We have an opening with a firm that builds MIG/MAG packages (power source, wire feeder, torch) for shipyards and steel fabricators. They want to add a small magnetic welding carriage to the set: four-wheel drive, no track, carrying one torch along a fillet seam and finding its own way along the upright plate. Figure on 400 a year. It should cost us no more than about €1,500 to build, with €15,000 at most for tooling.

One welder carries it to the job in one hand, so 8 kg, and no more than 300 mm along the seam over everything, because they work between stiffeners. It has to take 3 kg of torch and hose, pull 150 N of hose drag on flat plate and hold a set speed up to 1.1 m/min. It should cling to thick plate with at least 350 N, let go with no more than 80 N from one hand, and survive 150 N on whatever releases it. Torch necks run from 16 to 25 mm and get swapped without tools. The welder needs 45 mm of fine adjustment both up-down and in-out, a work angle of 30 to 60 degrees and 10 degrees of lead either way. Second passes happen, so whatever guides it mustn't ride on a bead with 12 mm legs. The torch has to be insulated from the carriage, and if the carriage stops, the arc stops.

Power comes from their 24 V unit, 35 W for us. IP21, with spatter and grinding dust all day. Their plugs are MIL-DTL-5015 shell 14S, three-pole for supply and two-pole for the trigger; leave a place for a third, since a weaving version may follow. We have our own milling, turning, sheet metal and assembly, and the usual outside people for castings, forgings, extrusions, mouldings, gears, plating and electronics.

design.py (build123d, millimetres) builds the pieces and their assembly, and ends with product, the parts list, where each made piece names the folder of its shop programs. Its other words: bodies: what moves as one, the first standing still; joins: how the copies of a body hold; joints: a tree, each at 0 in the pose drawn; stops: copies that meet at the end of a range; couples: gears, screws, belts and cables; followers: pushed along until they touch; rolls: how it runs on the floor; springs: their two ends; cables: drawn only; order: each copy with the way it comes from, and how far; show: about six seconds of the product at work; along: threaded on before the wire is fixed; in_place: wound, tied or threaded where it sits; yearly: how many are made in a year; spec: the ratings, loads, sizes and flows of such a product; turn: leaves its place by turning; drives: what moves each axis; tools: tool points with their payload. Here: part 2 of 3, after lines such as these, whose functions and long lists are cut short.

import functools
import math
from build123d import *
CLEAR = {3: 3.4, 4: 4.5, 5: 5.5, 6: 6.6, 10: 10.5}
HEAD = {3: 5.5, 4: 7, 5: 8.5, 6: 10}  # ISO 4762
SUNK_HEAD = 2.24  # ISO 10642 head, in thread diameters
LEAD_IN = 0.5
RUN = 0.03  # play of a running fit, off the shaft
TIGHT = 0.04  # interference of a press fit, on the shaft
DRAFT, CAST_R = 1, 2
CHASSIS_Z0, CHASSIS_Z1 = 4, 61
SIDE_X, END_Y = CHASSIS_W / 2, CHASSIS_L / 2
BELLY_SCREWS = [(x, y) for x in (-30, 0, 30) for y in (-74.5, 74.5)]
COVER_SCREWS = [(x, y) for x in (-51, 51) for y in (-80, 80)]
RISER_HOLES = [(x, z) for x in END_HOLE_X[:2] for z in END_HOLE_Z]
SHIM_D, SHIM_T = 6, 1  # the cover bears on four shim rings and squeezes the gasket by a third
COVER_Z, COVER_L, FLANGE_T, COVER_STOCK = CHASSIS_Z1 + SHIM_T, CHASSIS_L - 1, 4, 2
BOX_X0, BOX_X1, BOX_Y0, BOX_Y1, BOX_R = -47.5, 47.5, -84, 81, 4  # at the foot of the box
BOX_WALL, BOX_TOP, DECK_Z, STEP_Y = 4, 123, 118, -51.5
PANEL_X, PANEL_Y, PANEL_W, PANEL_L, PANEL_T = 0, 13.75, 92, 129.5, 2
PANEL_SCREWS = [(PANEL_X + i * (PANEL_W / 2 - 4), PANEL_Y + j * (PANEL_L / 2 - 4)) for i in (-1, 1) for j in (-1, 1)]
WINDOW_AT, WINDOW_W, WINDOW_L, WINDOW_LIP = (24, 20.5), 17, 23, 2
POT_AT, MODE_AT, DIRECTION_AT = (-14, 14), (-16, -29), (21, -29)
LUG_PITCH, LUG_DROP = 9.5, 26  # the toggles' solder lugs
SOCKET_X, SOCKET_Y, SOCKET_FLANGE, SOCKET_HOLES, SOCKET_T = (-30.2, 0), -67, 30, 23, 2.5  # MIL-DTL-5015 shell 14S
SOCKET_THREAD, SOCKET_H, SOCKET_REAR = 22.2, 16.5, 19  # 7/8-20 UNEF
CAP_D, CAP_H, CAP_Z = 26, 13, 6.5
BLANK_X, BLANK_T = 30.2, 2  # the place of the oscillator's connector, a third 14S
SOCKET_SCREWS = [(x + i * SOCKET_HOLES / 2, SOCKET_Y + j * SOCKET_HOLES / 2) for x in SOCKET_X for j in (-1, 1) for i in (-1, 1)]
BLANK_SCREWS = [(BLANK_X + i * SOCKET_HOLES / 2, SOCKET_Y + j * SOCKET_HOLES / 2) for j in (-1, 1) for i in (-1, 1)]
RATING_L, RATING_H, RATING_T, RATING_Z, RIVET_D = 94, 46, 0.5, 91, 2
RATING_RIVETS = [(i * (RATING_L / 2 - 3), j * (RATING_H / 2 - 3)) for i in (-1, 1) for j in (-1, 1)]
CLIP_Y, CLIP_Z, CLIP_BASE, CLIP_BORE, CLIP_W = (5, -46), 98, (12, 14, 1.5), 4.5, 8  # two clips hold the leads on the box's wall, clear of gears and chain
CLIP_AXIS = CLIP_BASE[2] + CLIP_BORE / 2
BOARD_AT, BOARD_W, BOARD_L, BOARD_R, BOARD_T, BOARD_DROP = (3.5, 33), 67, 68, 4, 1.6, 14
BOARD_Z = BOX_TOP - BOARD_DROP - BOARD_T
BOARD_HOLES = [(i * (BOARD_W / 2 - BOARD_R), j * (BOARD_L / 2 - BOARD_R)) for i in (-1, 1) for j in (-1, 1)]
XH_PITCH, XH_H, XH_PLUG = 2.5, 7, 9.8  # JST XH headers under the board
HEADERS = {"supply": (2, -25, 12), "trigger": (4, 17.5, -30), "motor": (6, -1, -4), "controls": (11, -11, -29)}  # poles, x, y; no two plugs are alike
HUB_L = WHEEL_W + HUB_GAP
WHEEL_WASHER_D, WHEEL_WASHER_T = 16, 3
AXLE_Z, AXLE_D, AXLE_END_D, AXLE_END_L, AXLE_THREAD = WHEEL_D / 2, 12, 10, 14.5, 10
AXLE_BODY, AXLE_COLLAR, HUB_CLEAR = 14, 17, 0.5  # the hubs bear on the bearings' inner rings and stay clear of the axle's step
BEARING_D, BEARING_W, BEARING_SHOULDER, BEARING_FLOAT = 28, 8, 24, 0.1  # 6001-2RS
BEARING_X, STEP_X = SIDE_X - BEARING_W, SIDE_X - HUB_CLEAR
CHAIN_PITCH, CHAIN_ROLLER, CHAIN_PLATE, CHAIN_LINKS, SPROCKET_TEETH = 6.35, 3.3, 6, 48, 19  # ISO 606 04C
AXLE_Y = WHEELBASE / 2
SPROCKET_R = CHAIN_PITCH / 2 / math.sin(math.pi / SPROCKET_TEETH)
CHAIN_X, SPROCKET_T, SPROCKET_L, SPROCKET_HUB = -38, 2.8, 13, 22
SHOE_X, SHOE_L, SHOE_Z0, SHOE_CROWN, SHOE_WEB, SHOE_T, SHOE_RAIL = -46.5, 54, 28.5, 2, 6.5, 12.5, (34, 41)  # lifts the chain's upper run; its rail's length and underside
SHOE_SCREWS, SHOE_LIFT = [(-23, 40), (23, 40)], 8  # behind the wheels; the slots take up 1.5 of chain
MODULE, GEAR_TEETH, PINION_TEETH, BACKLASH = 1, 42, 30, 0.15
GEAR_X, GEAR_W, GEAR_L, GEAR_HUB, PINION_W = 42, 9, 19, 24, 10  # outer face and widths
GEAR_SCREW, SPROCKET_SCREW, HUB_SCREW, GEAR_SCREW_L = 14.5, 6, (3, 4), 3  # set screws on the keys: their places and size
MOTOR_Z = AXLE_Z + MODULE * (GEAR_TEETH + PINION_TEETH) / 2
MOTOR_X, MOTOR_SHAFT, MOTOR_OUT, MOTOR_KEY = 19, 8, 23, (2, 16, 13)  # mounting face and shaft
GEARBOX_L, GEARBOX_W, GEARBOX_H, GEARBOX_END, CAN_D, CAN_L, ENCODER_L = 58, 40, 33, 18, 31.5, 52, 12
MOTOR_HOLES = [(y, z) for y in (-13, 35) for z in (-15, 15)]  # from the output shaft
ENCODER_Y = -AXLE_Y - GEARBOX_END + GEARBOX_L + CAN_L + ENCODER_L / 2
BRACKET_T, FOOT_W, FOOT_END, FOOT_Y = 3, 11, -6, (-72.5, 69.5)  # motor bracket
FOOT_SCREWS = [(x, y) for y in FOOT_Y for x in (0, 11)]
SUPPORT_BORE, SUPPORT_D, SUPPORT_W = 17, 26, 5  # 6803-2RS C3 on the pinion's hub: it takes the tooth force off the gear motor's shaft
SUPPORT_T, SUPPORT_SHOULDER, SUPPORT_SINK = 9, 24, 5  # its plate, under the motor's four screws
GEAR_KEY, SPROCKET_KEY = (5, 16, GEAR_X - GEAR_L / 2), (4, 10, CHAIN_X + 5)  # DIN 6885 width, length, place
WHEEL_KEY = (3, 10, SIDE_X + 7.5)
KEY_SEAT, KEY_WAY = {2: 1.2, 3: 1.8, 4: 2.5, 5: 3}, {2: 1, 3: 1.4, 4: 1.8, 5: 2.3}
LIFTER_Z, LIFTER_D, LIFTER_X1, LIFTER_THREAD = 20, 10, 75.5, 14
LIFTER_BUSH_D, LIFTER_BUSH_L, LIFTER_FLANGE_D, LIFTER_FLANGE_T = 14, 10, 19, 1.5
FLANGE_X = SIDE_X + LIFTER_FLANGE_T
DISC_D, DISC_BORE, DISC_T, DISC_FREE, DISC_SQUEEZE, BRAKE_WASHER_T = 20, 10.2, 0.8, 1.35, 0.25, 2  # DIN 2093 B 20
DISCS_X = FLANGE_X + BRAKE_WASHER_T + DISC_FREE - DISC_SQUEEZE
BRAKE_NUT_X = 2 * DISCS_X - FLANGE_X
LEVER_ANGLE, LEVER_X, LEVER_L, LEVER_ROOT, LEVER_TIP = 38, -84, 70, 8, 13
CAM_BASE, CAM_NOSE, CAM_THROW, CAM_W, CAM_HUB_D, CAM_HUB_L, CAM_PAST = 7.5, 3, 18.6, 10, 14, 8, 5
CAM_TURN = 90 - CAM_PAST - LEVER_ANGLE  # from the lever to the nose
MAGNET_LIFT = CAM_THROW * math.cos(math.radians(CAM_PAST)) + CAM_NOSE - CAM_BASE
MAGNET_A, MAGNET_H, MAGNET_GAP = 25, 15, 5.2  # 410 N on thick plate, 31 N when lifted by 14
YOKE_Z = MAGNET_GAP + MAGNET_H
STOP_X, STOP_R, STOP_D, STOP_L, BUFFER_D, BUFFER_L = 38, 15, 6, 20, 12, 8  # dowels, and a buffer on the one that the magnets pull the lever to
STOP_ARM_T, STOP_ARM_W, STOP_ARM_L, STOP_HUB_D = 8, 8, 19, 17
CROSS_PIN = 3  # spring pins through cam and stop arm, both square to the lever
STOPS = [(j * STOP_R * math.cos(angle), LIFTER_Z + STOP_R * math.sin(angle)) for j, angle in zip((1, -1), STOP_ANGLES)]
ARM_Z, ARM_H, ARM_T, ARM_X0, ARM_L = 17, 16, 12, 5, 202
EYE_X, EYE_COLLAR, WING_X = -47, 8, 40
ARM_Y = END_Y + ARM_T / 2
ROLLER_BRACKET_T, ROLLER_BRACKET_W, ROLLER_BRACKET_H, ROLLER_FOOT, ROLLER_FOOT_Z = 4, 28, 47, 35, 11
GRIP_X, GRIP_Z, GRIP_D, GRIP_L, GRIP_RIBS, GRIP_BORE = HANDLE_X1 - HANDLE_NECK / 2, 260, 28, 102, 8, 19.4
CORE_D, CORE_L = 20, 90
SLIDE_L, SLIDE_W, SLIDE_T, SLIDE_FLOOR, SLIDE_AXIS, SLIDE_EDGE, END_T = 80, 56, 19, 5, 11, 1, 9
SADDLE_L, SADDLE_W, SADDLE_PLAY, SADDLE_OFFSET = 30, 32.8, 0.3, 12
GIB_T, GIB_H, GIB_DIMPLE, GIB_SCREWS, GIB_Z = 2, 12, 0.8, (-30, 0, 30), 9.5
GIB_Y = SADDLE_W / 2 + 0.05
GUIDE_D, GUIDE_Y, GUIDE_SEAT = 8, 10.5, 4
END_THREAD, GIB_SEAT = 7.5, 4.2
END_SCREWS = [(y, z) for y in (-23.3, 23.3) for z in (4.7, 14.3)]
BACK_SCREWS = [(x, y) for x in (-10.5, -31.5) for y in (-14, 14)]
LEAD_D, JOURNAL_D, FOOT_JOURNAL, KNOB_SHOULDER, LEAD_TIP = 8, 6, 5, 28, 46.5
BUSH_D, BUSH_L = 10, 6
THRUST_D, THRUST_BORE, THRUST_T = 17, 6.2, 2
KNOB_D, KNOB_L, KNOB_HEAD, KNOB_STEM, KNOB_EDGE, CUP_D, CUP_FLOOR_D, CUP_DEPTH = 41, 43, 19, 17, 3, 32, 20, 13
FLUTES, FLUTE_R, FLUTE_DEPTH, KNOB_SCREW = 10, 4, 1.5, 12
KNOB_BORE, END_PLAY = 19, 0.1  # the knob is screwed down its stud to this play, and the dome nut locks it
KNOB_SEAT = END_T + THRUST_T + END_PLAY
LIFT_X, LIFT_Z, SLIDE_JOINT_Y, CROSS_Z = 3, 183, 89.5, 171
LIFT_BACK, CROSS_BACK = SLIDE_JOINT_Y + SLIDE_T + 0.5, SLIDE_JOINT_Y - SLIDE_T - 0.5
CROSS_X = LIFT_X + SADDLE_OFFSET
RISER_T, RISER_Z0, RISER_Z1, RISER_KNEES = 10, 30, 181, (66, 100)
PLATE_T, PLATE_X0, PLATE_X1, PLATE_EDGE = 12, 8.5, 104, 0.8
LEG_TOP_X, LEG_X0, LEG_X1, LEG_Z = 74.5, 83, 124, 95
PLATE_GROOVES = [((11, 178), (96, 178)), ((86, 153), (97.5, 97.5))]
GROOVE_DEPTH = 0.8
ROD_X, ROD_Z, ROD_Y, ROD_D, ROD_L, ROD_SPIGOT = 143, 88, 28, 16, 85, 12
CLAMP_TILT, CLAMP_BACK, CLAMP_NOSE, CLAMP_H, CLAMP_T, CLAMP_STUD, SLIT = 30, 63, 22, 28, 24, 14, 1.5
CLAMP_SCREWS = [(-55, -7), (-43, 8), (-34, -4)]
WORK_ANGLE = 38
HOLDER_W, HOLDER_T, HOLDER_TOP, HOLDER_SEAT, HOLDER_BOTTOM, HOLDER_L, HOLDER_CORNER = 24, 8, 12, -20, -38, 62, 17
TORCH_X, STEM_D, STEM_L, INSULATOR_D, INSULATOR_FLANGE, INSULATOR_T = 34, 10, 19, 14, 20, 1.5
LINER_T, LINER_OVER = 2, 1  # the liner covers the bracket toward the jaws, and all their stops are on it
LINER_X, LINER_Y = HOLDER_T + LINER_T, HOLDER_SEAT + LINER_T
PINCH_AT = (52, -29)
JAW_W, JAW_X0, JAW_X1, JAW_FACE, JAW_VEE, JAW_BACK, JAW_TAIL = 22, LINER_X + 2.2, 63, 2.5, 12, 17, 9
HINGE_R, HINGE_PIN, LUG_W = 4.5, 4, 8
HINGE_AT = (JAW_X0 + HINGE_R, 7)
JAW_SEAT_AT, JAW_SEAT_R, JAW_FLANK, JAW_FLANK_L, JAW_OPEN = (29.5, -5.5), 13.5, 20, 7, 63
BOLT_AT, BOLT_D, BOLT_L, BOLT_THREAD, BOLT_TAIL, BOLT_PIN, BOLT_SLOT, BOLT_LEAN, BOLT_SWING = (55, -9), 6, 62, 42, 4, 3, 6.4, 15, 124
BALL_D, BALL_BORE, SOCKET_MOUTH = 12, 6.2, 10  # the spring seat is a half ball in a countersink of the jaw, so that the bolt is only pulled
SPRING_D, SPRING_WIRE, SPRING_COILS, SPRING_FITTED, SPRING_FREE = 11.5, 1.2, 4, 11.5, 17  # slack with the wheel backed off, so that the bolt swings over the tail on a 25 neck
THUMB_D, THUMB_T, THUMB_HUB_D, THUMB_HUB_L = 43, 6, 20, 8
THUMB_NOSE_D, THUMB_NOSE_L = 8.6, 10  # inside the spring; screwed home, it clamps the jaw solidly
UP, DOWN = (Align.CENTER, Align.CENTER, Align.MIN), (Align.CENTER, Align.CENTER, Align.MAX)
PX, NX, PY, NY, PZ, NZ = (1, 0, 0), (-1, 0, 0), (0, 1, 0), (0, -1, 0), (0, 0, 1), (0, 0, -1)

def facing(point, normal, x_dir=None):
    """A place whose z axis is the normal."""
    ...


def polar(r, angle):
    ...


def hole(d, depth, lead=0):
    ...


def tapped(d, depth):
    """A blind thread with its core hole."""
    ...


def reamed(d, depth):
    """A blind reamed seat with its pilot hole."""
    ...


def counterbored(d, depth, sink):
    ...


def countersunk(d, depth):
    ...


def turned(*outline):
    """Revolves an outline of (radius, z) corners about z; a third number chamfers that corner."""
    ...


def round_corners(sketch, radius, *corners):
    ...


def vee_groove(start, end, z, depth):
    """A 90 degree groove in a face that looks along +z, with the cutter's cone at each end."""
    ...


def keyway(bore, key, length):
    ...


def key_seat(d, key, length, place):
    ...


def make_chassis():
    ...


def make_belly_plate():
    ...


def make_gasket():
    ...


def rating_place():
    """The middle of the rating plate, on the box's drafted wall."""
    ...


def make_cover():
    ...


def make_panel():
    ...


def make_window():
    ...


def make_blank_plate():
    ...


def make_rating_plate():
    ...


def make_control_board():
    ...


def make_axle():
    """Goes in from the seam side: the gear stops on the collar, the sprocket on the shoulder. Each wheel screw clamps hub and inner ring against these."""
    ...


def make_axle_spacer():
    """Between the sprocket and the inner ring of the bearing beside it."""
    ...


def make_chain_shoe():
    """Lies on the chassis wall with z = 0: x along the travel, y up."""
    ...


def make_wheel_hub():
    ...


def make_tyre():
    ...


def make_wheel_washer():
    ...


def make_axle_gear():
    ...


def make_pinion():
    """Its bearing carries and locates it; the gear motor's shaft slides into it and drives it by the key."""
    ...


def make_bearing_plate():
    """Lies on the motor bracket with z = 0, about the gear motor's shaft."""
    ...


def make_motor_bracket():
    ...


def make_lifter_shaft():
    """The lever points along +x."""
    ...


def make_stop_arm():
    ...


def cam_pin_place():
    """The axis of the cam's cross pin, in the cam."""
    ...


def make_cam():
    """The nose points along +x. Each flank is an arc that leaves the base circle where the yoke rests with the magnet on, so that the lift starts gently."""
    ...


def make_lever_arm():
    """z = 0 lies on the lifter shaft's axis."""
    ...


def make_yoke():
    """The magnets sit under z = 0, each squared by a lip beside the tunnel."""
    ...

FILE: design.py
# ======== slides

def slide_section():
    """The outline of channel and end plates, across the slide."""
    with BuildSketch() as section:
        Rectangle(SLIDE_W, SLIDE_T, align=(Align.CENTER, Align.MIN))
        chamfer(section.vertices().group_by(Axis.Y)[0], SLIDE_EDGE)
    return section.sketch


def make_slide_channel():
    with BuildPart() as channel:
        extrude(Plane.YZ * slide_section(), amount=SLIDE_L / 2, both=True)
        with Locations((0, GIB_Y + GIB_T + 0.05, SLIDE_FLOOR)):
            Box(SLIDE_L, SADDLE_W + GIB_T + 0.5, SLIDE_T, align=(Align.CENTER, Align.MAX, Align.MIN), mode=Mode.SUBTRACT)
        with Locations(*[facing((i * SLIDE_L / 2, y, z), (i, 0, 0)) for i in (-1, 1) for y, z in END_SCREWS]):
            tapped(3, END_THREAD)
        with Locations(*[facing((x, SLIDE_W / 2, GIB_Z), PY) for x in GIB_SCREWS]):
            hole(4, SLIDE_W / 2 - GIB_Y)
        with Locations(*[(x, y, SLIDE_FLOOR) for x, y in BACK_SCREWS]):
            hole(4, SLIDE_FLOOR)
    return channel.part


def end_plate(knob_end):
    """Lies on the channel with z = 0; x runs across the slide."""
    with BuildPart() as plate:
        extrude(slide_section(), amount=END_T)
        with Locations(*[(y, z, END_T) for y, z in END_SCREWS]):
            counterbored(3, END_T, 3.3)
        with Locations(*[facing((y, SLIDE_AXIS, 0), NZ) for y in (-GUIDE_Y, GUIDE_Y)]):
            reamed(GUIDE_D, GUIDE_SEAT + 0.2)
        if knob_end:
            with Locations(facing((0, SLIDE_AXIS, 0), NZ)):  # the bush bears on the floor of its seat
                hole(BUSH_D, BUSH_L, 0.3)
                hole(CLEAR[6], END_T)
        else:
            with Locations(facing((0, SLIDE_AXIS, 0), NZ)):
                reamed(JOURNAL_D, FOOT_JOURNAL + 0.2)
    return plate.part


def make_head_plate():
    return end_plate(True)


def make_foot_plate():
    return end_plate(False)


def make_saddle():
    """One block for both slides: its +y half runs up and down, its -y half carries the cross slide."""
    depth, axis = SLIDE_T + 0.5 - SLIDE_FLOOR - SADDLE_PLAY, SLIDE_T + 0.5 - SLIDE_AXIS
    with BuildPart() as saddle:
        Box(SADDLE_W, depth, SADDLE_L, align=(Align.CENTER, Align.MIN, Align.CENTER))
        with Locations((SADDLE_OFFSET, 0, 0)):
            Box(SADDLE_L, depth, SADDLE_W, align=(Align.CENTER, Align.MAX, Align.CENTER))
        for face in (facing((0, axis, SADDLE_L / 2), PZ), facing((SADDLE_OFFSET - SADDLE_L / 2, -axis, 0), NX, PZ)):
            with Locations(face):
                hole(LEAD_D, SADDLE_L)
                with Locations((-GUIDE_Y, 0), (GUIDE_Y, 0)):
                    hole(GUIDE_D, SADDLE_L, LEAD_IN)
    return saddle.part


def make_gib():
    with BuildPart() as gib:
        Box(SLIDE_L - 0.4, GIB_H, GIB_T, align=(Align.CENTER, Align.MIN, Align.MIN))
        with Locations(*[(x, GIB_Z - SLIDE_FLOOR, GIB_T) for x in GIB_SCREWS]):
            hole(GIB_SEAT, GIB_DIMPLE)
    return gib.part


def make_lead_screw():
    """M8; its shoulder bears on the bush in the head plate at z = 0."""
    r, end = (JOURNAL_D - 2 * RUN) / 2, 0.2 - SLIDE_L
    with BuildPart() as screw:
        turned((0, end - FOOT_JOURNAL), (r, end - FOOT_JOURNAL, LEAD_IN), (r, end), (LEAD_D / 2, end, LEAD_IN), (LEAD_D / 2, 0, 0.3), (r, 0), (r, KNOB_SHOULDER), (2.5, KNOB_SHOULDER), (2.5, LEAD_TIP, LEAD_IN), (0, LEAD_TIP))
    return screw.part


def make_thrust_washer():
    bore = THRUST_BORE / 2
    with BuildPart() as washer:
        turned((bore, 0), (THRUST_D / 2, 0), (THRUST_D / 2, THRUST_T), (bore, THRUST_T))
    return washer.part


def make_slide_knob():
    """Tapped M5 between its bore and its cup."""
    neck, floor = KNOB_L - KNOB_HEAD, KNOB_L - CUP_DEPTH
    with BuildPart() as knob:
        turned((JOURNAL_D / 2, 0, 0.3), (KNOB_STEM / 2, 0, LEAD_IN), (KNOB_STEM / 2, neck), (KNOB_D / 2, neck, KNOB_EDGE), (KNOB_D / 2, KNOB_L, KNOB_EDGE), (CUP_D / 2, KNOB_L),
               (CUP_FLOOR_D / 2, floor), (2.5, floor), (2.5, KNOB_BORE), (JOURNAL_D / 2, KNOB_BORE))
        with PolarLocations(KNOB_D / 2 + FLUTE_R - FLUTE_DEPTH, FLUTES):
            Cylinder(FLUTE_R, KNOB_L, align=UP, mode=Mode.SUBTRACT)
        with Locations(facing((KNOB_STEM / 2, 0, KNOB_SCREW), PX)):  # set screw
            hole(3, KNOB_STEM / 2)
    return knob.part


def make_riser():
    low, high = RISER_KNEES
    shift = RISER_T * math.tan(math.atan2(LIFT_BACK - END_Y, high - low) / 2)
    corners = [(END_Y + RISER_T, low - shift), (LIFT_BACK + RISER_T, high - shift), (LIFT_BACK, high), (END_Y, low)]
    with BuildPart() as riser:
        with BuildSketch(Plane.YZ.offset(LIFT_X)) as side:
            Polygon((END_Y, RISER_Z0), (END_Y + RISER_T, RISER_Z0), *corners[:2], (LIFT_BACK + RISER_T, RISER_Z1), (LIFT_BACK, RISER_Z1), *corners[2:], align=None)
            round_corners(side, 10, *corners)
        extrude(amount=SLIDE_W / 2, both=True)
        fillet(riser.edges().filter_by(Axis.Y).group_by(Axis.Z)[-1], 6)
        with Locations(*[facing((x, END_Y + RISER_T, z), PY) for x, z in RISER_HOLES]):
            counterbored(5, RISER_T, 5.5)
        with Locations(*[facing((LIFT_X - y, LIFT_BACK + RISER_T, LIFT_Z + x), PY) for x, y in BACK_SCREWS]):
            counterbored(4, RISER_T, 4.7)
    return riser.part


# ======== torch holder

def clamp_place():
    """The rod's centre on the back of the L-plate; x runs out along the clamp."""
    c, s = polar(1, CLAMP_TILT)
    return facing((ROD_X, CROSS_BACK, ROD_Z), NY, (c, 0, -s))


def plate_screws():
    """x and z of the four screws into the cross slide, and of the three into the rod clamp."""
    leg = [(clamp_place() * Pos(x, y)).position for x, y in CLAMP_SCREWS]
    return [(CROSS_X - x, CROSS_Z + y) for x, y in BACK_SCREWS] + [(p.X, p.Z) for p in leg]


def make_l_plate():
    """Seen from the handle: y up, the back on z = 0."""
    top, under = CROSS_Z + SLIDE_W / 2, CROSS_Z - SLIDE_W / 2
    with BuildPart() as plate:
        with BuildSketch() as outline:
            Polygon((PLATE_X0, under), (LEG_TOP_X, under), (LEG_X0, LEG_Z), (LEG_X1, LEG_Z), (PLATE_X1, top), (PLATE_X0, top), align=None)
            round_corners(outline, 12, (PLATE_X0, under), (PLATE_X0, top), (PLATE_X1, top))
            round_corners(outline, 6.5, (LEG_TOP_X, under))
            round_corners(outline, 2, (LEG_X0, LEG_Z), (LEG_X1, LEG_Z))
        extrude(amount=PLATE_T)
        chamfer(plate.edges().group_by(Axis.Z)[-1], PLATE_EDGE)
        for start, end in PLATE_GROOVES:
            vee_groove(start, end, PLATE_T, GROOVE_DEPTH)
        with Locations(*[(x, z, PLATE_T) for x, z in plate_screws()]):
            counterbored(4, PLATE_T, 4.7)
    return plate.part


def make_rod_clamp():
    """Lies on the L-plate with z = 0."""
    with BuildPart() as clamp:
        with BuildSketch() as outline:
            with Locations(((CLAMP_NOSE - CLAMP_BACK) / 2, 0)):
                Rectangle(CLAMP_NOSE + CLAMP_BACK, CLAMP_H)
            chamfer(outline.vertices(), 1)
        extrude(amount=-CLAMP_T)
        hole(ROD_D, CLAMP_T, LEAD_IN)
        Box(CLAMP_NOSE, SLIT, CLAMP_T, align=(Align.MIN, Align.CENTER, Align.MAX), mode=Mode.SUBTRACT)
        with Locations(facing((CLAMP_STUD, CLAMP_H / 2, -CLAMP_T / 2), PY)):
            hole(CLEAR[6], CLAMP_H / 2)
            hole(6, CLAMP_H)
        with Locations(*CLAMP_SCREWS):
            tapped(4, 10)
    return clamp.part


def make_torch_rod():
    """Its shoulder bears on the torch bracket at z = 0."""
    r, spigot = (ROD_D - RUN) / 2, (ROD_SPIGOT + TIGHT) / 2
    with BuildPart() as rod:
        turned((0, -ROD_L), (r, -ROD_L, 1), (r, 0), (spigot, 0), (spigot, HOLDER_T - 0.2, LEAD_IN), (0, HOLDER_T - 0.2))  # knurled spigot
    return rod.part


def make_torch_bracket():
    with BuildPart() as bracket:
        with BuildSketch() as side:
            Polygon((0, HOLDER_TOP), (0, HOLDER_BOTTOM + HOLDER_CORNER), (HOLDER_CORNER, HOLDER_BOTTOM), (HOLDER_L, HOLDER_BOTTOM), (HOLDER_L, HOLDER_SEAT), (HOLDER_T, HOLDER_SEAT), (HOLDER_T, HOLDER_TOP), align=None)
            round_corners(side, 4.2, (HOLDER_T, HOLDER_SEAT))
            round_corners(side, 3.2, (HOLDER_L, HOLDER_BOTTOM))
            round_corners(side, 8, (0, HOLDER_BOTTOM + HOLDER_CORNER), (HOLDER_CORNER, HOLDER_BOTTOM))
        extrude(amount=HOLDER_W / 2, both=True)
        with Locations(facing((0, 0, 0), NX)):
            hole(ROD_SPIGOT, HOLDER_T, LEAD_IN)
        with Locations(facing((TORCH_X, HOLDER_SEAT, 0), PY)):
            hole(INSULATOR_D, HOLDER_SEAT - HOLDER_BOTTOM, LEAD_IN)
            Box(HOLDER_L, SLIT, HOLDER_SEAT - HOLDER_BOTTOM, align=(Align.MIN, Align.CENTER, Align.MAX), mode=Mode.SUBTRACT)
        with Locations((*PINCH_AT, HOLDER_W / 2)):
            counterbored(5, HOLDER_W / 2, 3)
            hole(5, HOLDER_W)
    return bracket.part


def make_insulating_liner():
    """Lies in the angle of the torch bracket, and stands over it all round."""
    top, end = HOLDER_TOP + LINER_OVER, HOLDER_L + LINER_OVER
    with BuildPart() as liner:
        with BuildSketch() as side:
            Polygon((HOLDER_T, top), (HOLDER_T, HOLDER_SEAT), (end, HOLDER_SEAT), (end, LINER_Y), (LINER_X, LINER_Y), (LINER_X, top), align=None)
            round_corners(side, 4.5, (HOLDER_T, HOLDER_SEAT))
            round_corners(side, 3.2, (LINER_X, LINER_Y))
        extrude(amount=HOLDER_W / 2 + LINER_OVER, both=True)
        with Locations(facing((TORCH_X, LINER_Y, 0), PY)):
            hole(INSULATOR_D, LINER_T)
    return liner.part


def make_insulating_bush():
    """Its flange lies on the liner at z = 0."""
    r = (INSULATOR_D - RUN) / 2
    with BuildPart() as bush:
        turned((STEM_D / 2, -STEM_L), (r, -STEM_L, LEAD_IN), (r, 0), (INSULATOR_FLANGE / 2, 0), (INSULATOR_FLANGE / 2, INSULATOR_T), (STEM_D / 2, INSULATOR_T, 0.3))
        with Locations((0, 0, INSULATOR_T)):  # slit, so that the pinch screw grips the stem through it
            Box(INSULATOR_FLANGE, SLIT, STEM_L + INSULATOR_T, align=(Align.MIN, Align.CENTER, Align.MAX), mode=Mode.SUBTRACT)
    return bush.part


def bolt_slot(start):
    """The open slot in a jaw's tail."""
    with BuildSketch(Plane.XZ) as slot:
        with Locations((start + JAW_W, 0)):
            SlotOverall(2 * JAW_W, BOLT_SLOT)
    extrude(slot.sketch, amount=JAW_BACK, both=True, mode=Mode.SUBTRACT)


def make_fixed_jaw():
    base, vee = LINER_Y + INSULATOR_T, JAW_VEE - JAW_FACE
    with BuildPart() as jaw:
        with BuildSketch() as side:
            Polygon((JAW_X0, base + 3), (JAW_X0 + 3, base), (JAW_X1, base), (JAW_X1, -JAW_FACE), (TORCH_X + vee, -JAW_FACE), (TORCH_X, -JAW_VEE), (TORCH_X - vee, -JAW_FACE), (JAW_X0, -JAW_FACE), align=None)
            round_corners(side, 4.2, (TORCH_X, -JAW_VEE))
        extrude(amount=JAW_W / 2, both=True)
        with BuildSketch():  # the hinge lug
            with Locations(HINGE_AT):
                Circle(HINGE_R)
                Rectangle(2 * HINGE_R, HINGE_AT[1] + JAW_FACE, align=(Align.CENTER, Align.MAX))
        extrude(amount=LUG_W / 2, both=True)
        with Locations(facing((TORCH_X, base, 0), NY)):
            Cylinder((STEM_D - RUN) / 2, STEM_L - 1, align=UP)
        bolt_slot(BOLT_AT[0] - 6)
        with Locations((*HINGE_AT, JAW_W / 2)):
            hole(HINGE_PIN, JAW_W)
        with Locations((*BOLT_AT, JAW_W / 2)):
            hole(BOLT_PIN, JAW_W)
    return jaw.part


def make_moving_jaw():
    hx, hy = HINGE_AT
    heel = Vector(HINGE_AT) + Vector(polar(HINGE_R, 135))
    pad = TORCH_X + 11
    start = Vector(JAW_SEAT_AT) + Vector(polar(JAW_SEAT_R, 90 - JAW_FLANK))
    end = start + Vector(polar(JAW_FLANK_L, -JAW_FLANK))
    with BuildPart() as jaw:
        with BuildSketch() as side:
            Polygon(HINGE_AT, JAW_SEAT_AT, (start.X, start.Y), (end.X, end.Y), (pad, -JAW_FACE), (pad + 3, -JAW_FACE), (pad + 6, JAW_FACE), (JAW_X1, JAW_FACE), (JAW_X1, JAW_TAIL),
                    (pad + 2, JAW_TAIL), (TORCH_X + 4, JAW_BACK), (heel.X + JAW_BACK - heel.Y, JAW_BACK), (heel.X, heel.Y), align=None)
            round_corners(side, 5.2, (end.X, end.Y))
            round_corners(side, 3.2, (pad + 6, JAW_FACE), (pad + 2, JAW_TAIL))
            with Locations(HINGE_AT):
                Circle(HINGE_R)
            with Locations(JAW_SEAT_AT):
                Circle(JAW_SEAT_R, mode=Mode.SUBTRACT)
        extrude(amount=JAW_W / 2, both=True)
        with BuildSketch(Plane.XZ):  # the fork round the hinge lug
            with Locations((hx - 2, 0)):
                RectangleRounded(2 * HINGE_R + 13, LUG_W + 0.2, 3.2)
        extrude(amount=JAW_BACK, both=True, mode=Mode.SUBTRACT)
        bolt_slot(pad - 1)
        with Locations(facing((BOLT_AT[0], JAW_TAIL, 0), PY)):
            hole(BOLT_SLOT, JAW_TAIL - JAW_FACE, (SOCKET_MOUTH - BOLT_SLOT) / 2)
        with Locations((hx, hy, JAW_W / 2)):
            hole(HINGE_PIN + 0.1, JAW_W)
    return jaw.part


def make_swing_bolt():
    """M6; its pivot lies along y at z = 0."""
    with BuildPart() as bolt:
        turned((0, -BOLT_TAIL), (BOLT_D / 2, -BOLT_TAIL, LEAD_IN), (BOLT_D / 2, BOLT_L, 0.7), (0, BOLT_L))
        with Locations(facing((0, BOLT_D / 2, 0), PY)):
            hole(BOLT_PIN + 0.1, BOLT_D)
    return bolt.part


def make_spring_seat():
    """The ball's centre lies at z = 0, in the face that carries the spring."""
    with BuildPart() as seat:
        Sphere(BALL_D / 2, arc_size2=0, align=DOWN)
        hole(BALL_BORE, BALL_D)
    return seat.part


def make_thumb_wheel():
    top, nose = THUMB_HUB_L + THUMB_T, THUMB_NOSE_D / 2
    with BuildPart() as wheel:
        turned((BOLT_D / 2, -THUMB_NOSE_L), (nose, -THUMB_NOSE_L, 0.3), (nose, 0), (THUMB_HUB_D / 2, 0, LEAD_IN), (THUMB_HUB_D / 2, THUMB_HUB_L), (THUMB_D / 2, THUMB_HUB_L, 1), (THUMB_D / 2, top, 1), (BOLT_D / 2, top))  # knurled rim
    return wheel.part


def make_jaw_spring():
    with BuildPart() as spring:
        Cylinder(SPRING_D / 2, SPRING_FITTED, align=UP)
        Cylinder(SPRING_D / 2 - SPRING_WIRE, SPRING_FITTED, align=UP, mode=Mode.SUBTRACT)
    return spring.part


# ======== bought parts

def hex_socket(across, top, depth):
    with BuildSketch(Plane.XY.offset(top)) as socket:
        RegularPolygon(across / 2, 6, major_radius=False)
    extrude(socket.sketch, amount=-depth, mode=Mode.SUBTRACT)


@functools.cache
def cap_screw(d, length):
    with BuildPart() as screw:
        turned((0, -length), (d / 2, -length, 0.12 * d), (d / 2, 0), (HEAD[d] / 2, 0), (HEAD[d] / 2, d, 0.1 * d), (0, d))
        hex_socket({3: 2.5, 4: 3, 5: 4}[d], d, 0.55 * d)
    return screw.part


@functools.cache
def sunk_screw(d, length):
    head = SUNK_HEAD * d / 2
    with BuildPart() as screw:
        turned((0, -length), (d / 2, -length, 0.1 * d), (d / 2, d / 2 - head), (head, 0), (0, 0))
        hex_socket({3: 2, 4: 2.5}[d], 0, 0.44 * d)
    return screw.part


@functools.cache
def button_screw(d, length):
    head, high = 0.95 * d, 0.55 * d
    with BuildPart() as screw:
        turned((0, -length), (d / 2, -length, 0.12 * d), (d / 2, 0), (head, 0), (head, 0.15 * high), (0.88 * head, 0.48 * high), (0.68 * head, 0.8 * high), (0.42 * head, high), (0, high))
        hex_socket({3: 2, 4: 2.5, 5: 3}[d], high, 0.6 * high)
    return screw.part


@functools.cache
def set_screw(d, length):
    with BuildPart() as screw:
        turned((0, -length), (d / 2, -length, 0.12 * d), (d / 2, 0), (0, 0))
        hex_socket(d / 2, 0, 0.4 * length)
    return screw.part


@functools.cache
def dome_nut(d):
    flats, high = {5: 8, 10: 16}[d], 2 * d
    r = 0.475 * flats
    with BuildPart() as nut:
        with BuildSketch():
            RegularPolygon(flats / 2, 6, major_radius=False)
        extrude(amount=0.8 * d)
        Cylinder(r, high - r, align=UP)
        with Locations((0, 0, high - r)):
            Sphere(r, arc_size1=0, align=UP)
        Cylinder(d / 2, 1.2 * d, align=UP, mode=Mode.SUBTRACT)
    return nut.part


@functools.cache
def ring(bore, outside, high):
    """A washer, a bearing's ring or a plain sleeve."""
    with BuildPart() as part:
        turned((bore / 2, 0), (outside / 2, 0), (outside / 2, high), (bore / 2, high))
    return part.part


@functools.cache
def pin(d, length):
    with BuildPart() as part:
        turned((0, 0), (d / 2, 0, 0.3), (d / 2, length, 0.3), (0, length))
    return part.part


@functools.cache
def parallel_key(width, length):
    """DIN 6885 A, standing on z = 0."""
    with BuildPart() as key:
        with BuildSketch():
            SlotOverall(length, width)
        extrude(amount=width)
    return key.part


def make_disc_spring():
    """Free, its outer edge on z = 0."""
    with BuildPart() as disc:
        turned((DISC_D / 2, 0), (DISC_D / 2, DISC_T), (DISC_BORE / 2, DISC_FREE), (DISC_BORE / 2, DISC_FREE - DISC_T))
    return disc.part


@functools.cache
def lock_nut(d):
    flats, hexagon, high = {3: (5.5, 2.4, 4), 10: (16, 8.4, 11.4)}[d]
    with BuildPart() as nut:
        with BuildSketch():
            RegularPolygon(flats / 2, 6, major_radius=False)
        extrude(amount=hexagon)
        Cylinder(0.46 * flats, high, align=UP)
        Cylinder(d / 2, high, align=UP, mode=Mode.SUBTRACT)
    return nut.part


@functools.cache
def plain_bush(bore, outside, length):
    """Sintered bronze, to be pressed in toward +z."""
    r = (outside + TIGHT) / 2
    with BuildPart() as bush:
        turned((bore / 2, 0), (r, 0), (r, length, LEAD_IN), (bore / 2, length))
    return bush.part


def make_lifter_bush():
    r = (LIFTER_BUSH_D + TIGHT) / 2
    with BuildPart() as bush:
        turned((LIFTER_D / 2, -LIFTER_BUSH_L), (r, -LIFTER_BUSH_L, LEAD_IN), (r, 0), (LIFTER_FLANGE_D / 2, 0), (LIFTER_FLANGE_D / 2, LIFTER_FLANGE_T), (LIFTER_D / 2, LIFTER_FLANGE_T, 0.3))
    return bush.part


def make_magnet():
    with BuildPart() as magnet:
        Box(MAGNET_A, MAGNET_A, MAGNET_H, align=DOWN)
        fillet(magnet.edges().filter_by(Axis.Z), 1)
        with Locations(facing((0, 0, -MAGNET_H), NZ)):
            countersunk(4, MAGNET_H)
    return magnet.part


def chain_pins():
    """The pins' places round both sprockets: x along the travel, y up from the axles."""
    run, wrap, step = (CHAIN_LINKS - SPROCKET_TEETH) / 2, SPROCKET_TEETH / 2, 360 / SPROCKET_TEETH
    half = [Vector(-AXLE_Y + s * CHAIN_PITCH, SPROCKET_R) if s < run else Vector(AXLE_Y, 0) + Vector(polar(SPROCKET_R, 90 - (s - run) * step)) for s in range(int(run + wrap))]
    return half + [-p for p in half]


def make_chain():
    pins = chain_pins()
    links = [Location((p + q) / 2, (0, 0, math.degrees(math.atan2(q.Y - p.Y, q.X - p.X)))) for p, q in zip(pins, pins[1:] + pins[:1])]
    with BuildPart() as chain:
        for z, thick, high, places in ((1.55, 0.85, CHAIN_PLATE, links[::2]), (2.4, 0.8, 5.2, links[1::2])):
            with BuildSketch(Plane.XY.offset(z), Plane.XY.offset(-z - thick)):
                with Locations(*places):
                    SlotCenterToCenter(CHAIN_PITCH, high)
            extrude(amount=thick)
        with Locations(*pins):
            Cylinder(CHAIN_ROLLER / 2, 3.1)
            Cylinder(1.15, 7.8)
    return chain.part


def make_sprocket():
    """Teeth about z = 0, hub toward +z, a gap and the keyway on +x."""
    gap, tip = CHAIN_ROLLER / 2 + 0.1, SPROCKET_R + 1.5
    with BuildPart() as sprocket:
        with BuildSketch():
            Circle(tip)
            with PolarLocations(SPROCKET_R, SPROCKET_TEETH):
                Circle(gap, mode=Mode.SUBTRACT)
                Polygon((-0.8, -1.55), (2, -3), (2, 3), (-0.8, 1.55), align=None, mode=Mode.SUBTRACT)
        extrude(amount=SPROCKET_T / 2, both=True)
        with Locations((0, 0, -SPROCKET_T / 2)):
            Cylinder(SPROCKET_HUB / 2, SPROCKET_L, align=UP)
            keyway(AXLE_D, SPROCKET_KEY[0], SPROCKET_L)
        with Locations((0, 0, SPROCKET_L - SPROCKET_T / 2), facing((0, 0, -SPROCKET_T / 2), NZ)):
            hole(AXLE_D, SPROCKET_L, 0.3)
        with Locations(facing((SPROCKET_HUB / 2, 0, SPROCKET_SCREW), PX)):
            hole(HUB_SCREW[0], SPROCKET_HUB / 2)
    return sprocket.part


def make_gear_motor():
    """The mounting face lies on z = 0, the output shaft points along +z, the motor along +x."""
    back = GEARBOX_L - GEARBOX_END
    with BuildPart() as motor:
        with BuildSketch():
            with Locations((back - GEARBOX_L / 2, 0)):
                RectangleRounded(GEARBOX_L, GEARBOX_W, 3)
        extrude(amount=-GEARBOX_H)
        Cylinder(6.5, 2, align=UP)
        with Locations(facing((back, 0, -GEARBOX_H / 2), PX)):
            Cylinder(CAN_D / 2, CAN_L, align=UP)
            Cylinder(CAN_D / 2 - 1, CAN_L + ENCODER_L, align=UP)
        with Locations(facing((back + CAN_L + ENCODER_L / 2, CAN_D / 2 - 2, -GEARBOX_H / 2), PY, PZ)):
            add(make_header(6))
        with Locations((0, 0, 2)):
            hole(MOTOR_SHAFT + 0.1, GEARBOX_H - 2)
        with Locations(*MOTOR_HOLES):
            hole(4, 8)
    return motor.part


def make_motor_shaft():
    with BuildPart() as shaft:
        turned((0, 5 - GEARBOX_H), (MOTOR_SHAFT / 2 - 0.01, 5 - GEARBOX_H), (MOTOR_SHAFT / 2 - 0.01, MOTOR_OUT, 0.4), (0, MOTOR_OUT))
        key_seat(MOTOR_SHAFT, *MOTOR_KEY)
    return shaft.part


@functools.cache
def make_header(poles):
    """A keyed JST XH header, open toward +z."""
    wide = (poles + 1) * XH_PITCH
    with BuildPart() as header:
        Box(wide, 5.8, XH_H, align=UP)
        with Locations((0, 0, 2)):
            Box(wide - 1.6, 4.2, XH_H, align=UP, mode=Mode.SUBTRACT)
            Box(1.6, 3, XH_H, align=(Align.CENTER, Align.MIN, Align.MIN), mode=Mode.SUBTRACT)
    return header.part


@functools.cache
def make_plug(poles):
    with BuildPart() as plug:
        with Locations((0, 0, 2)):
            Box((poles + 1) * XH_PITCH - 1.6, 4.2 + TIGHT, XH_PLUG - 2, align=UP)
            Box(1.4, 2.8, XH_PLUG - 2, align=(Align.CENTER, Align.MIN, Align.MIN))
    return plug.part


def make_display():
    with BuildPart() as display:
        Box(10, 22.5, 6, align=UP)
        with BuildSketch(Plane.XY.offset(6)):
            with GridLocations(0, 7.5, 1, 3):
                Rectangle(7, 4.2)
                with GridLocations(3.1, 0, 2, 1):
                    Rectangle(2.3, 2.6, mode=Mode.SUBTRACT)
        extrude(amount=-0.1, mode=Mode.SUBTRACT)
    return display.part


def make_connector(poles):
    """A flanged MIL-DTL-5015 receptacle, shell 14S, with solder cups below."""
    with BuildPart() as socket:
        with BuildSketch():
            RectangleRounded(SOCKET_FLANGE, SOCKET_FLANGE, 3)
            with GridLocations(SOCKET_HOLES, SOCKET_HOLES, 2, 2):
                Circle(1.6, mode=Mode.SUBTRACT)
        extrude(amount=SOCKET_T)
        Cylinder(SOCKET_THREAD / 2, SOCKET_H, align=UP)
        Cylinder(SOCKET_REAR / 2, 9, align=DOWN)
        with Locations((0, 0, SOCKET_H)):
            hole(17.5, 11, 0.5)
        with PolarLocations(3, poles):
            Cylinder(0.8, SOCKET_H - 3, align=UP)
            Cylinder(1.2, 14, align=DOWN)
    return socket.part


def make_connector_cap():
    """z = 0 lies under the connector's flange."""
    top = CAP_Z + CAP_H
    with BuildPart() as cap:
        turned((SOCKET_THREAD / 2, CAP_Z), (CAP_D / 2, CAP_Z, 0.5), (CAP_D / 2, top, 1), (1.2, top), (1.2, top + 0.6), (2.5, top + 0.6), (2.5, top + 1.6, 0.7), (0, top + 1.6), (0, SOCKET_H), (SOCKET_THREAD / 2, SOCKET_H))
        with Locations((0, 0, CAP_Z + 2)):
            with PolarLocations(CAP_D / 2, 30):
                Box(0.7, 0.7, CAP_H - 5, rotation=(0, 0, 45), align=UP, mode=Mode.SUBTRACT)
    return cap.part


def make_bead_chain(loop, drop):
    """From the cap's rivet over the end of the box, down in a loop and back to a flange screw."""
    top, screw, hang, bead = CAP_Z + CAP_H, -SOCKET_HOLES / 2, -15, 2.6
    way = Spline((-2, -3.5, top + 1.4), (-6, -10, top + 1.4), (-8.5, -15, top - 2), (-9.5, -19, top - 12), (hang + loop / 2 + 1, -21, -8), (hang + loop / 2, -21, 8 - drop), (hang, -21, -drop),
                 (hang - loop / 2, -21, 8 - drop), (hang - 2, -21, -6), (screw - 3.5, -20, SOCKET_T + 0.5), (screw - 1.5, screw - 4.3, SOCKET_T + 1.4))
    count = round(way.length / 3.3)
    beads = [way @ (k / count) for k in range(count + 1)]
    with BuildPart() as chain:
        with Locations(*beads):
            Sphere(bead / 2)
        with Locations(*[Location(Plane(a, z_dir=b - a)) * Pos(0, 0, (b - a).length / 2) for a, b in zip(beads, beads[1:])]):
            Cylinder(0.4, 2)
        for eye, end, bore in ((Vector(0, 0, top), beads[0], 2.5), (Vector(screw, screw, SOCKET_T), beads[-1], 3.2)):
            with BuildSketch(Plane.XY.offset(eye.Z)):
                SlotCenterPoint(((eye.X + end.X) / 2, (eye.Y + end.Y) / 2), (end.X, end.Y), 3)
                with Locations((eye.X, eye.Y)):
                    Circle(3)
                    Circle(bore / 2, mode=Mode.SUBTRACT)
            extrude(amount=0.5)
    return chain.part


def make_toggle(poles):
    """The case seats behind the panel at z = 0; the lever swings along x."""
    with BuildPart() as switch:
        Box(29, 17.5, 20, align=DOWN)
        turned((0, 0), (6, 0), (6, 9, 0.5), (4.3, 9), (3.05, 7), (3.05, 2), (0, 2))
        with GridLocations(LUG_PITCH, LUG_PITCH, 3, poles):
            Box(0.8, 4.8, LUG_DROP, align=DOWN)
    return switch.part


def make_toggle_lever():
    """Its ball lies at z = 0."""
    with BuildPart() as lever:
        Sphere(3)
        Cone(1.8, 2.8, 17, align=UP)
        with Locations((0, 0, 17)):
            Sphere(3)
    return lever.part


def make_toggle_nut():
    with BuildPart() as nut:
        with BuildSketch():
            RegularPolygon(7.5, 6, major_radius=False)
        extrude(amount=3)
        Cylinder(7.3, 4.5, align=UP)
        Cylinder(6, 4.5, align=UP, mode=Mode.SUBTRACT)
    return nut.part


def make_toggle_boot():
    """Stands on its nut with z = 0."""
    with BuildPart() as boot:
        turned((6, 0), (7, 0), (7, 3, 0.6), (4.6, 5), (4, 11, 0.4), (2.7, 11), (3.7, 9.5), (4, 4.6), (6, 2.6))
    return boot.part


def make_potentiometer():
    """Seats behind the panel at z = 0, its lugs toward -y."""
    with BuildPart() as body:
        Cylinder(8.25, 8.5, align=DOWN)
        with Locations((0, 0, -2.6)):
            Box(14, 12.5, 1.4, align=(Align.CENTER, Align.MAX, Align.CENTER))
        with Locations(*[(x, 0, -3.55) for x in (-5, 0, 5)]):
            Box(2.2, 17.5, 0.5, align=(Align.CENTER, Align.MAX, Align.CENTER))
        Cylinder(3.5, 7, align=UP)
        with Locations((0, 0, 7)):
            hole(6.1, 8.5)
    return body.part


def make_pot_nut():
    with BuildPart() as nut:
        with BuildSketch():
            RegularPolygon(5, 6, major_radius=False)
            Circle(3.5, mode=Mode.SUBTRACT)
        extrude(amount=2)
    return nut.part

def make_speed_knob():
    with BuildPart() as knob:
        turned((6, 0), (7, 0), (7, 17, 0.8), (0, 17), (0, 15), (3.02, 15), (3.02, 4.7), (3.8, 4.7), (3.8, 2), (6, 2))
        with Locations((0, 0, 3)):
            with PolarLocations(7.3, 14, 180 / 14):
                Cylinder(0.9, 12, align=UP, mode=Mode.SUBTRACT)
        with Locations(facing((7, 0, 10), PX)):
            hole(3, 7)
    return knob.part


def make_weld_boss():
    with BuildPart() as boss:
        turned((0, 0), (0, -BOARD_DROP), (3, -BOARD_DROP), (3, -0.8), (3.5, -0.8), (3.5, 0))
        with Locations(facing((0, 0, -BOARD_DROP), NZ)):
            hole(3, 8)
    return boss.part


def make_cable_clip():
    """Its tape lies on z = 0; the leads run along x."""
    with BuildPart() as clip:
        with BuildSketch(Plane.YZ):
            with Locations((0, CLIP_AXIS)):
                Circle(CLIP_BORE / 2 + 1.2)
                Circle(CLIP_BORE / 2, mode=Mode.SUBTRACT)
                Rectangle(CLIP_BORE, 1, align=(Align.MIN, Align.CENTER), mode=Mode.SUBTRACT)
        extrude(amount=CLIP_W / 2, both=True)
        Box(*CLIP_BASE, align=UP)
    return clip.part


def make_drive_rivet():
    with BuildPart() as rivet:
        turned((0, -4), (RIVET_D / 2, -4, 0.3), (RIVET_D / 2, 0), (2, 0), (1.7, 0.7), (1, 1.1), (0, 1.2))
    return rivet.part


def make_eye():
    """Its collar bears at z = 0; the ring lies in the plane of x and z."""
    with BuildPart() as eye:
        turned((0, -13), (3, -13, 0.6), (3, 0), (EYE_COLLAR / 2, 0), (EYE_COLLAR / 2, 7), (2.5, 10), (0, 10))
        with Locations(Location((0, 0, 19), (90, 0, 0))):
            Torus(10, 3)
    return eye.part


def make_wing_screw():
    with BuildPart() as screw:
        turned((0, -25), (3, -25, 0.6), (3, 0), (6, 0), (4.5, 8, 1), (0, 8))
        with BuildSketch(Plane.XZ) as wings:
            Polygon((-5, 1), (5, 1), (16, 9), (14, 16), (8, 15), (3, 7), (-3, 7), (-8, 15), (-14, 16), (-16, 9), align=None)
            fillet(wings.vertices().filter_by(lambda v: v.Y > 8), 2.5)
        extrude(amount=1.2, both=True)
    return screw.part


def make_clamp_stud():
    """The steel insert of the adjustable lever, M6 x 25; it bears at z = 0."""
    with BuildPart() as stud:
        turned((0, -25), (3, -25, 0.6), (3, 0), (5, 0), (5, 6), (3.2, 6), (3.2, 25), (0, 25))
        hex_socket(3, 25, 2)
    return stud.part


def make_clamp_lever():
    with BuildPart() as lever:
        for x, z, wide, high in ((0, 20, 9, 8), (14, 23.5, 8, 6), (30, 28.5, 8.5, 6), (45, 33, 9.5, 5.6)):
            with BuildSketch(Plane((x, 0, z), x_dir=PY, z_dir=PX)):
                Ellipse(wide / 2, high / 2)
        loft()
        with Locations((0, 0, 6)):
            Cone(6.5, 6, 20, align=UP)
            Cylinder(3.2, 25, align=UP, mode=Mode.SUBTRACT)
    return lever.part


def make_grip():
    """Its open end lies at z = 0."""
    r = GRIP_D / 2
    with BuildPart() as grip:
        turned((GRIP_BORE / 2, 0), (r + 2, 0), (r + 2, 3), (r, 4), (r, GRIP_L - 11), (r + 1.2, GRIP_L - 10), (r + 1.2, GRIP_L - 8), (r - 1, GRIP_L - 7), (r - 1, GRIP_L), (0, GRIP_L), (0, CORE_L + 2), (GRIP_BORE / 2, CORE_L + 2))
        fillet(grip.edges().filter_by(GeomType.CIRCLE).group_by(Axis.Z)[-1], 6)
        with Locations((0, 0, 7)):
            with PolarLocations(r, GRIP_RIBS, 180 / GRIP_RIBS):
                Cylinder(1.3, GRIP_L - 21, align=UP)
    return grip.part


# ======== places

def key_place(d, key, length, place):
    """Where a key lies in a shaft along z."""
    return facing((d / 2 - KEY_SEAT[key], 0, place), PX, PZ)


def on_key(d, key, place, length=HUB_SCREW[1]):
    """Where a hub's set screw stands on its key."""
    return facing((d / 2 - KEY_SEAT[key] + key + length, 0, place), PX)


AXLES = [facing((0, y, AXLE_Z), PX, PZ) for y in (-AXLE_Y, AXLE_Y)]
WHEELS = [facing((i * SIDE_X, y, AXLE_Z), (i, 0, 0), PZ) for y in (-AXLE_Y, AXLE_Y) for i in (-1, 1)]
GEAR = facing((GEAR_X, -AXLE_Y, AXLE_Z), NX, PZ)
MESH = 180 / PINION_TEETH  # a gap of the pinion looks down at the gear's tooth
PINION = facing((GEAR_X, -AXLE_Y, MOTOR_Z), NX, PZ) * Rot(0, 0, MESH)
MOTOR = facing((MOTOR_X, -AXLE_Y, MOTOR_Z), PX, PY)
MOTOR_OUTPUT = MOTOR * Rot(0, 0, 90 - MESH)
SUPPORT = MOTOR * Pos(0, 0, BRACKET_T)
SPROCKETS = [facing((CHAIN_X, y, AXLE_Z), PX, PZ) for y in (-AXLE_Y, AXLE_Y)]
FAR_AXLE_TURN = Rot(0, 0, 180 / SPROCKET_TEETH)  # the run of the chain is no whole number of pitches
AXLES[1], SPROCKETS[1] = AXLES[1] * FAR_AXLE_TURN, SPROCKETS[1] * FAR_AXLE_TURN
WHEELS[2], WHEELS[3] = WHEELS[2] * FAR_AXLE_TURN.inverse(), WHEELS[3] * FAR_AXLE_TURN
LEVER_WAY = (0, *polar(1, LEVER_ANGLE))
LIFTER = facing((0, 0, LIFTER_Z), PX, LEVER_WAY)
CAM = LIFTER * Rot(0, 0, CAM_TURN)
SHOE = facing((SHOE_X, 0, 0), PX, PY)
YOKE = Pos(0, 0, YOKE_Z + MAGNET_LIFT)
RAILS = [facing((0, j * END_Y, ARM_Z), (0, j, 0)) for j in (-1, 1)]
TIPS = [Pos(ARM_X0 + ARM_L, j * ARM_Y, ROLLER_FOOT_Z) for j in (-1, 1)]
PANEL = Pos(0, 0, BOX_TOP)
BOARD = Pos(*BOARD_AT, BOARD_Z)
TOGGLES = [PANEL * Pos(*DIRECTION_AT) * Rot(0, 0, 90), PANEL * Pos(*MODE_AT)]
TOGGLE_PIVOT = 5
SOCKETS = [Pos(x, SOCKET_Y, DECK_Z) for x in SOCKET_X]
CLIPS = [facing((BOX_X0 + BOX_WALL + (CLIP_Z - COVER_Z) * math.tan(math.radians(DRAFT)), y, CLIP_Z), (polar(1, DRAFT)[0], 0, -polar(1, DRAFT)[1]), PY) for y in CLIP_Y]
HEADER_PLACES = {name: BOARD * facing((x, y, 0), NZ) for name, (poles, x, y) in HEADERS.items()}
MOTOR_PLUG = facing((MOTOR_X - GEARBOX_H / 2, ENCODER_Y, MOTOR_Z + CAN_D / 2 - 2), PZ, PX)
SLIDES = [facing((LIFT_X, LIFT_BACK, LIFT_Z), NY, PZ), facing((CROSS_X, CROSS_BACK, CROSS_Z), PY, NX)]
HEAD_ENDS = [s * facing((SLIDE_L / 2, 0, 0), PX, PY) for s in SLIDES]
FOOT_ENDS = [s * facing((-SLIDE_L / 2, 0, 0), NX, NY) for s in SLIDES]
SPINDLES = [end * Pos(0, SLIDE_AXIS) for end in HEAD_ENDS]
KNOBS = [SPINDLES[0] * Pos(0, 0, KNOB_SEAT) * Rot(0, 0, -108), SPINDLES[1] * Pos(0, 0, KNOB_SEAT) * Rot(0, 0, 144)]
CLAMP_LEVER = clamp_place() * facing((CLAMP_STUD, CLAMP_H / 2, -CLAMP_T / 2), PY) * Rot(0, 0, 115)
HOLDER = facing((ROD_X, ROD_Y, ROD_Z), (-polar(1, WORK_ANGLE)[0], 0, polar(1, WORK_ANGLE)[1]), NY)
STEM = HOLDER * facing((TORCH_X, LINER_Y, 0), PY)
BOLT = HOLDER * facing((*BOLT_AT, 0), PY)
SEAT_Z = JAW_TAIL - SOCKET_MOUTH / 2 + BALL_D / math.sqrt(2) - BOLT_AT[1]
THUMB_Z = SEAT_Z + SPRING_FITTED
GRIP = facing((GRIP_X, -END_Y, GRIP_Z), NY)

if __name__ == "__main__":
    assembly = Compound(children=[
        Location() * make_chassis(),  # Chassis-1
        Pos(0, 0, CHASSIS_Z0) * make_belly_plate(),  # Belly plate-1
        *[facing((x, y, CHASSIS_Z0), NZ) * sunk_screw(3, 8) for x, y in BELLY_SCREWS],  # Belly screw
        Pos(0, 0, CHASSIS_Z1) * make_gasket(),  # Gasket-1
        *[Pos(x, y, CHASSIS_Z1) * ring(3.1, SHIM_D, SHIM_T) for x, y in COVER_SCREWS],  # Cover shim
        Location() * make_cover(),  # Cover-1
        *[Pos(x, y, COVER_Z + FLANGE_T) * sunk_screw(3, 12) for x, y in COVER_SCREWS],  # Cover screw
        rating_place() * make_rating_plate(),  # Rating plate-1
        *[rating_place() * Pos(x, y, RATING_T) * make_drive_rivet() for x, y in RATING_RIVETS],  # Drive rivet
        *[place * make_cable_clip() for place in CLIPS],  # Cable clip
        SOCKETS[0] * make_connector(3),  # Supply connector-1
        SOCKETS[1] * make_connector(2),  # Trigger connector-1
        *[place * make_connector_cap() for place in SOCKETS],  # Connector cap
        SOCKETS[0] * make_bead_chain(6, 27),  # Supply cap chain-1
        SOCKETS[1] * make_bead_chain(10, 25),  # Trigger cap chain-1
        *[Pos(x, y, DECK_Z + SOCKET_T + 0.5 * (k % 4 == 0)) * button_screw(3, 8) for k, (x, y) in enumerate(SOCKET_SCREWS)],  # Connector screw
        Pos(BLANK_X, SOCKET_Y, DECK_Z) * make_blank_plate(),  # Blank plate-1
        *[Pos(x, y, DECK_Z + BLANK_T) * button_screw(3, 8) for x, y in BLANK_SCREWS],  # Connector screw
        PANEL * make_panel(),  # Panel-1
        *[PANEL * Pos(x, y, PANEL_T) * button_screw(4, 8) for x, y in PANEL_SCREWS],  # Panel screw
        PANEL * Pos(*WINDOW_AT) * make_window(),  # Window-1
        TOGGLES[0] * make_toggle(2),  # Direction switch-1
        TOGGLES[0] * Pos(0, 0, TOGGLE_PIVOT) * make_toggle_lever(),  # Direction lever-1
        TOGGLES[1] * make_toggle(1),  # Mode switch-1
        TOGGLES[1] * Pos(0, 0, TOGGLE_PIVOT) * make_toggle_lever(),  # Mode lever-1
        *[place * Pos(0, 0, PANEL_T) * make_toggle_nut() for place in TOGGLES],  # Toggle nut
        *[place * Pos(0, 0, PANEL_T + 4.5) * make_toggle_boot() for place in TOGGLES],  # Toggle boot
        PANEL * Pos(*POT_AT) * make_potentiometer(),  # Potentiometer-1
        PANEL * Pos(*POT_AT, -1.4) * pin(6, 18.4),  # Potentiometer shaft-1
        PANEL * Pos(*POT_AT, PANEL_T) * make_pot_nut(),  # Potentiometer nut-1
        PANEL * Pos(*POT_AT, PANEL_T + 0.5) * make_speed_knob(),  # Speed knob-1
        PANEL * Pos(*POT_AT, PANEL_T + 0.5) * facing((7, 0, 10), PX) * set_screw(3, 4),  # Speed knob screw-1
        *[PANEL * Pos(*BOARD_AT) * Pos(x, y) * make_weld_boss() for x, y in BOARD_HOLES],  # Weld boss
        BOARD * make_control_board(),  # Control board-1
        *[BOARD * facing((x, y, 0), NZ) * button_screw(3, 8) for x, y in BOARD_HOLES],  # Board screw
        Pos(*WINDOW_AT, BOARD_Z + BOARD_T) * make_display(),  # Display-1
        HEADER_PLACES["supply"] * make_header(2),  # Two-pole header-1
        HEADER_PLACES["supply"] * make_plug(2),  # Two-pole plug-1
        HEADER_PLACES["trigger"] * make_header(4),  # Four-pole header-1
        HEADER_PLACES["trigger"] * make_plug(4),  # Four-pole plug-1
        HEADER_PLACES["controls"] * make_header(11),  # Eleven-pole header-1
        HEADER_PLACES["controls"] * make_plug(11),  # Eleven-pole plug-1
        HEADER_PLACES["motor"] * make_header(6),  # Six-pole header-1
        *[place * make_plug(6) for place in (HEADER_PLACES["motor"], MOTOR_PLUG)],  # Six-pole plug
        *[place * make_axle() for place in AXLES],  # Axle
        *[place * Pos(0, 0, -BEARING_W) * ring(AXLE_D, 17.1, BEARING_W) for place in WHEELS],  # Bearing inner ring
        *[place * Pos(0, 0, -BEARING_W) * ring(17.2, BEARING_D, BEARING_W) for place in WHEELS],  # Bearing outer ring
        *[place * make_wheel_hub() for place in WHEELS],  # Wheel hub
        *[place * make_tyre() for place in WHEELS],  # Tyre
        *[place * Pos(0, 0, -SIDE_X) * key_place(AXLE_END_D, *WHEEL_KEY) * parallel_key(*WHEEL_KEY[:2]) for place in WHEELS],  # Wheel key
        *[place * Pos(0, 0, HUB_L - WHEEL_WASHER_T) * make_wheel_washer() for place in WHEELS],  # Wheel washer
        *[place * Pos(0, 0, HUB_L) * sunk_screw(4, 12) for place in WHEELS],  # Wheel screw
        *[place * make_sprocket() for place in SPROCKETS],  # Sprocket
        *[place * key_place(AXLE_D, *SPROCKET_KEY) * parallel_key(*SPROCKET_KEY[:2]) for place in AXLES],  # Sprocket key
        *[place * Pos(0, 0, -BEARING_X) * make_axle_spacer() for place in AXLES],  # Axle spacer
        facing((CHAIN_X, 0, AXLE_Z), PX, PY) * make_chain(),  # Chain-1
        SHOE * make_chain_shoe(),  # Chain shoe-1
        *[facing((-SIDE_X, y, z), NX) * sunk_screw(3, 20) for y, z in SHOE_SCREWS],  # Shoe screw
        *[SHOE * Pos(y, z, SHOE_WEB) * ring(3.2, 7, 0.5) for y, z in SHOE_SCREWS],  # Shoe washer
        *[SHOE * Pos(y, z, SHOE_WEB + 0.5) * lock_nut(3) for y, z in SHOE_SCREWS],  # Shoe nut
        GEAR * make_axle_gear(),  # Axle gear-1
        AXLES[0] * key_place(AXLE_BODY, *GEAR_KEY) * parallel_key(*GEAR_KEY[:2]),  # Gear key-1
        *[place * on_key(AXLE_D, SPROCKET_KEY[0], SPROCKET_SCREW) * set_screw(*HUB_SCREW) for place in SPROCKETS],  # Hub screw
        GEAR * on_key(AXLE_BODY, GEAR_KEY[0], GEAR_SCREW, GEAR_SCREW_L) * set_screw(HUB_SCREW[0], GEAR_SCREW_L),  # Gear screw-1
        Location() * make_motor_bracket(),  # Motor bracket-1
        *[Pos(x, y, CHASSIS_Z1 + BRACKET_T) * cap_screw(4, 10) for x, y in FOOT_SCREWS],  # Bracket screw
        MOTOR * make_gear_motor(),  # Gear motor-1
        MOTOR_OUTPUT * make_motor_shaft(),  # Motor shaft-1
        MOTOR_OUTPUT * key_place(MOTOR_SHAFT, *MOTOR_KEY) * parallel_key(*MOTOR_KEY[:2]),  # Pinion key-1
        SUPPORT * make_bearing_plate(),  # Bearing plate-1
        SUPPORT * Pos(0, 0, SUPPORT_T - SUPPORT_W) * ring(SUPPORT_BORE, 19.9, SUPPORT_W),  # Pinion bearing inner ring-1
        SUPPORT * Pos(0, 0, SUPPORT_T - SUPPORT_W) * ring(20, SUPPORT_D, SUPPORT_W),  # Pinion bearing outer ring-1
        *[SUPPORT * Pos(x, y, SUPPORT_T - SUPPORT_SINK) * cap_screw(4, 14) for x, y in MOTOR_HOLES],  # Motor screw
        PINION * make_pinion(),  # Pinion-1
        *[facing((i * SIDE_X, 0, LIFTER_Z), (i, 0, 0)) * make_lifter_bush() for i in (-1, 1)],  # Lifter bush
        LIFTER * make_lifter_shaft(),  # Lifter shaft-1
        *[LIFTER * Pos(0, 0, x) * ring(10.5, DISC_D, BRAKE_WASHER_T) for x in (FLANGE_X, BRAKE_NUT_X - BRAKE_WASHER_T)],  # Brake washer
        *[LIFTER * facing((0, 0, DISCS_X - j * DISC_FREE), (0, 0, j)) * make_disc_spring() for j in (1, -1)],  # Disc spring
        LIFTER * Pos(0, 0, BRAKE_NUT_X) * lock_nut(10),  # Brake nut-1
        CAM * make_cam(),  # Cam-1
        CAM * cam_pin_place() * Pos(0, 0, -CAM_HUB_D / 2) * pin(CROSS_PIN, CAM_HUB_D),  # Cam pin-1
        LIFTER * Pos(0, 0, STOP_X - STOP_ARM_T / 2) * make_stop_arm(),  # Stop arm-1
        LIFTER * facing((0, -8, STOP_X), PY) * pin(CROSS_PIN, 16),  # Stop pin-1
        *[facing((SIDE_X, y, z), NX) * pin(STOP_D, STOP_L) for y, z in STOPS],  # Stop dowel
        facing((SIDE_X - STOP_L, *STOPS[1]), PX) * ring(STOP_D - 0.2, BUFFER_D, BUFFER_L),  # Stop buffer-1
        facing((LEVER_X, 0, LIFTER_Z), LEVER_WAY) * make_lever_arm(),  # Lever arm-1
        YOKE * make_yoke(),  # Yoke-1
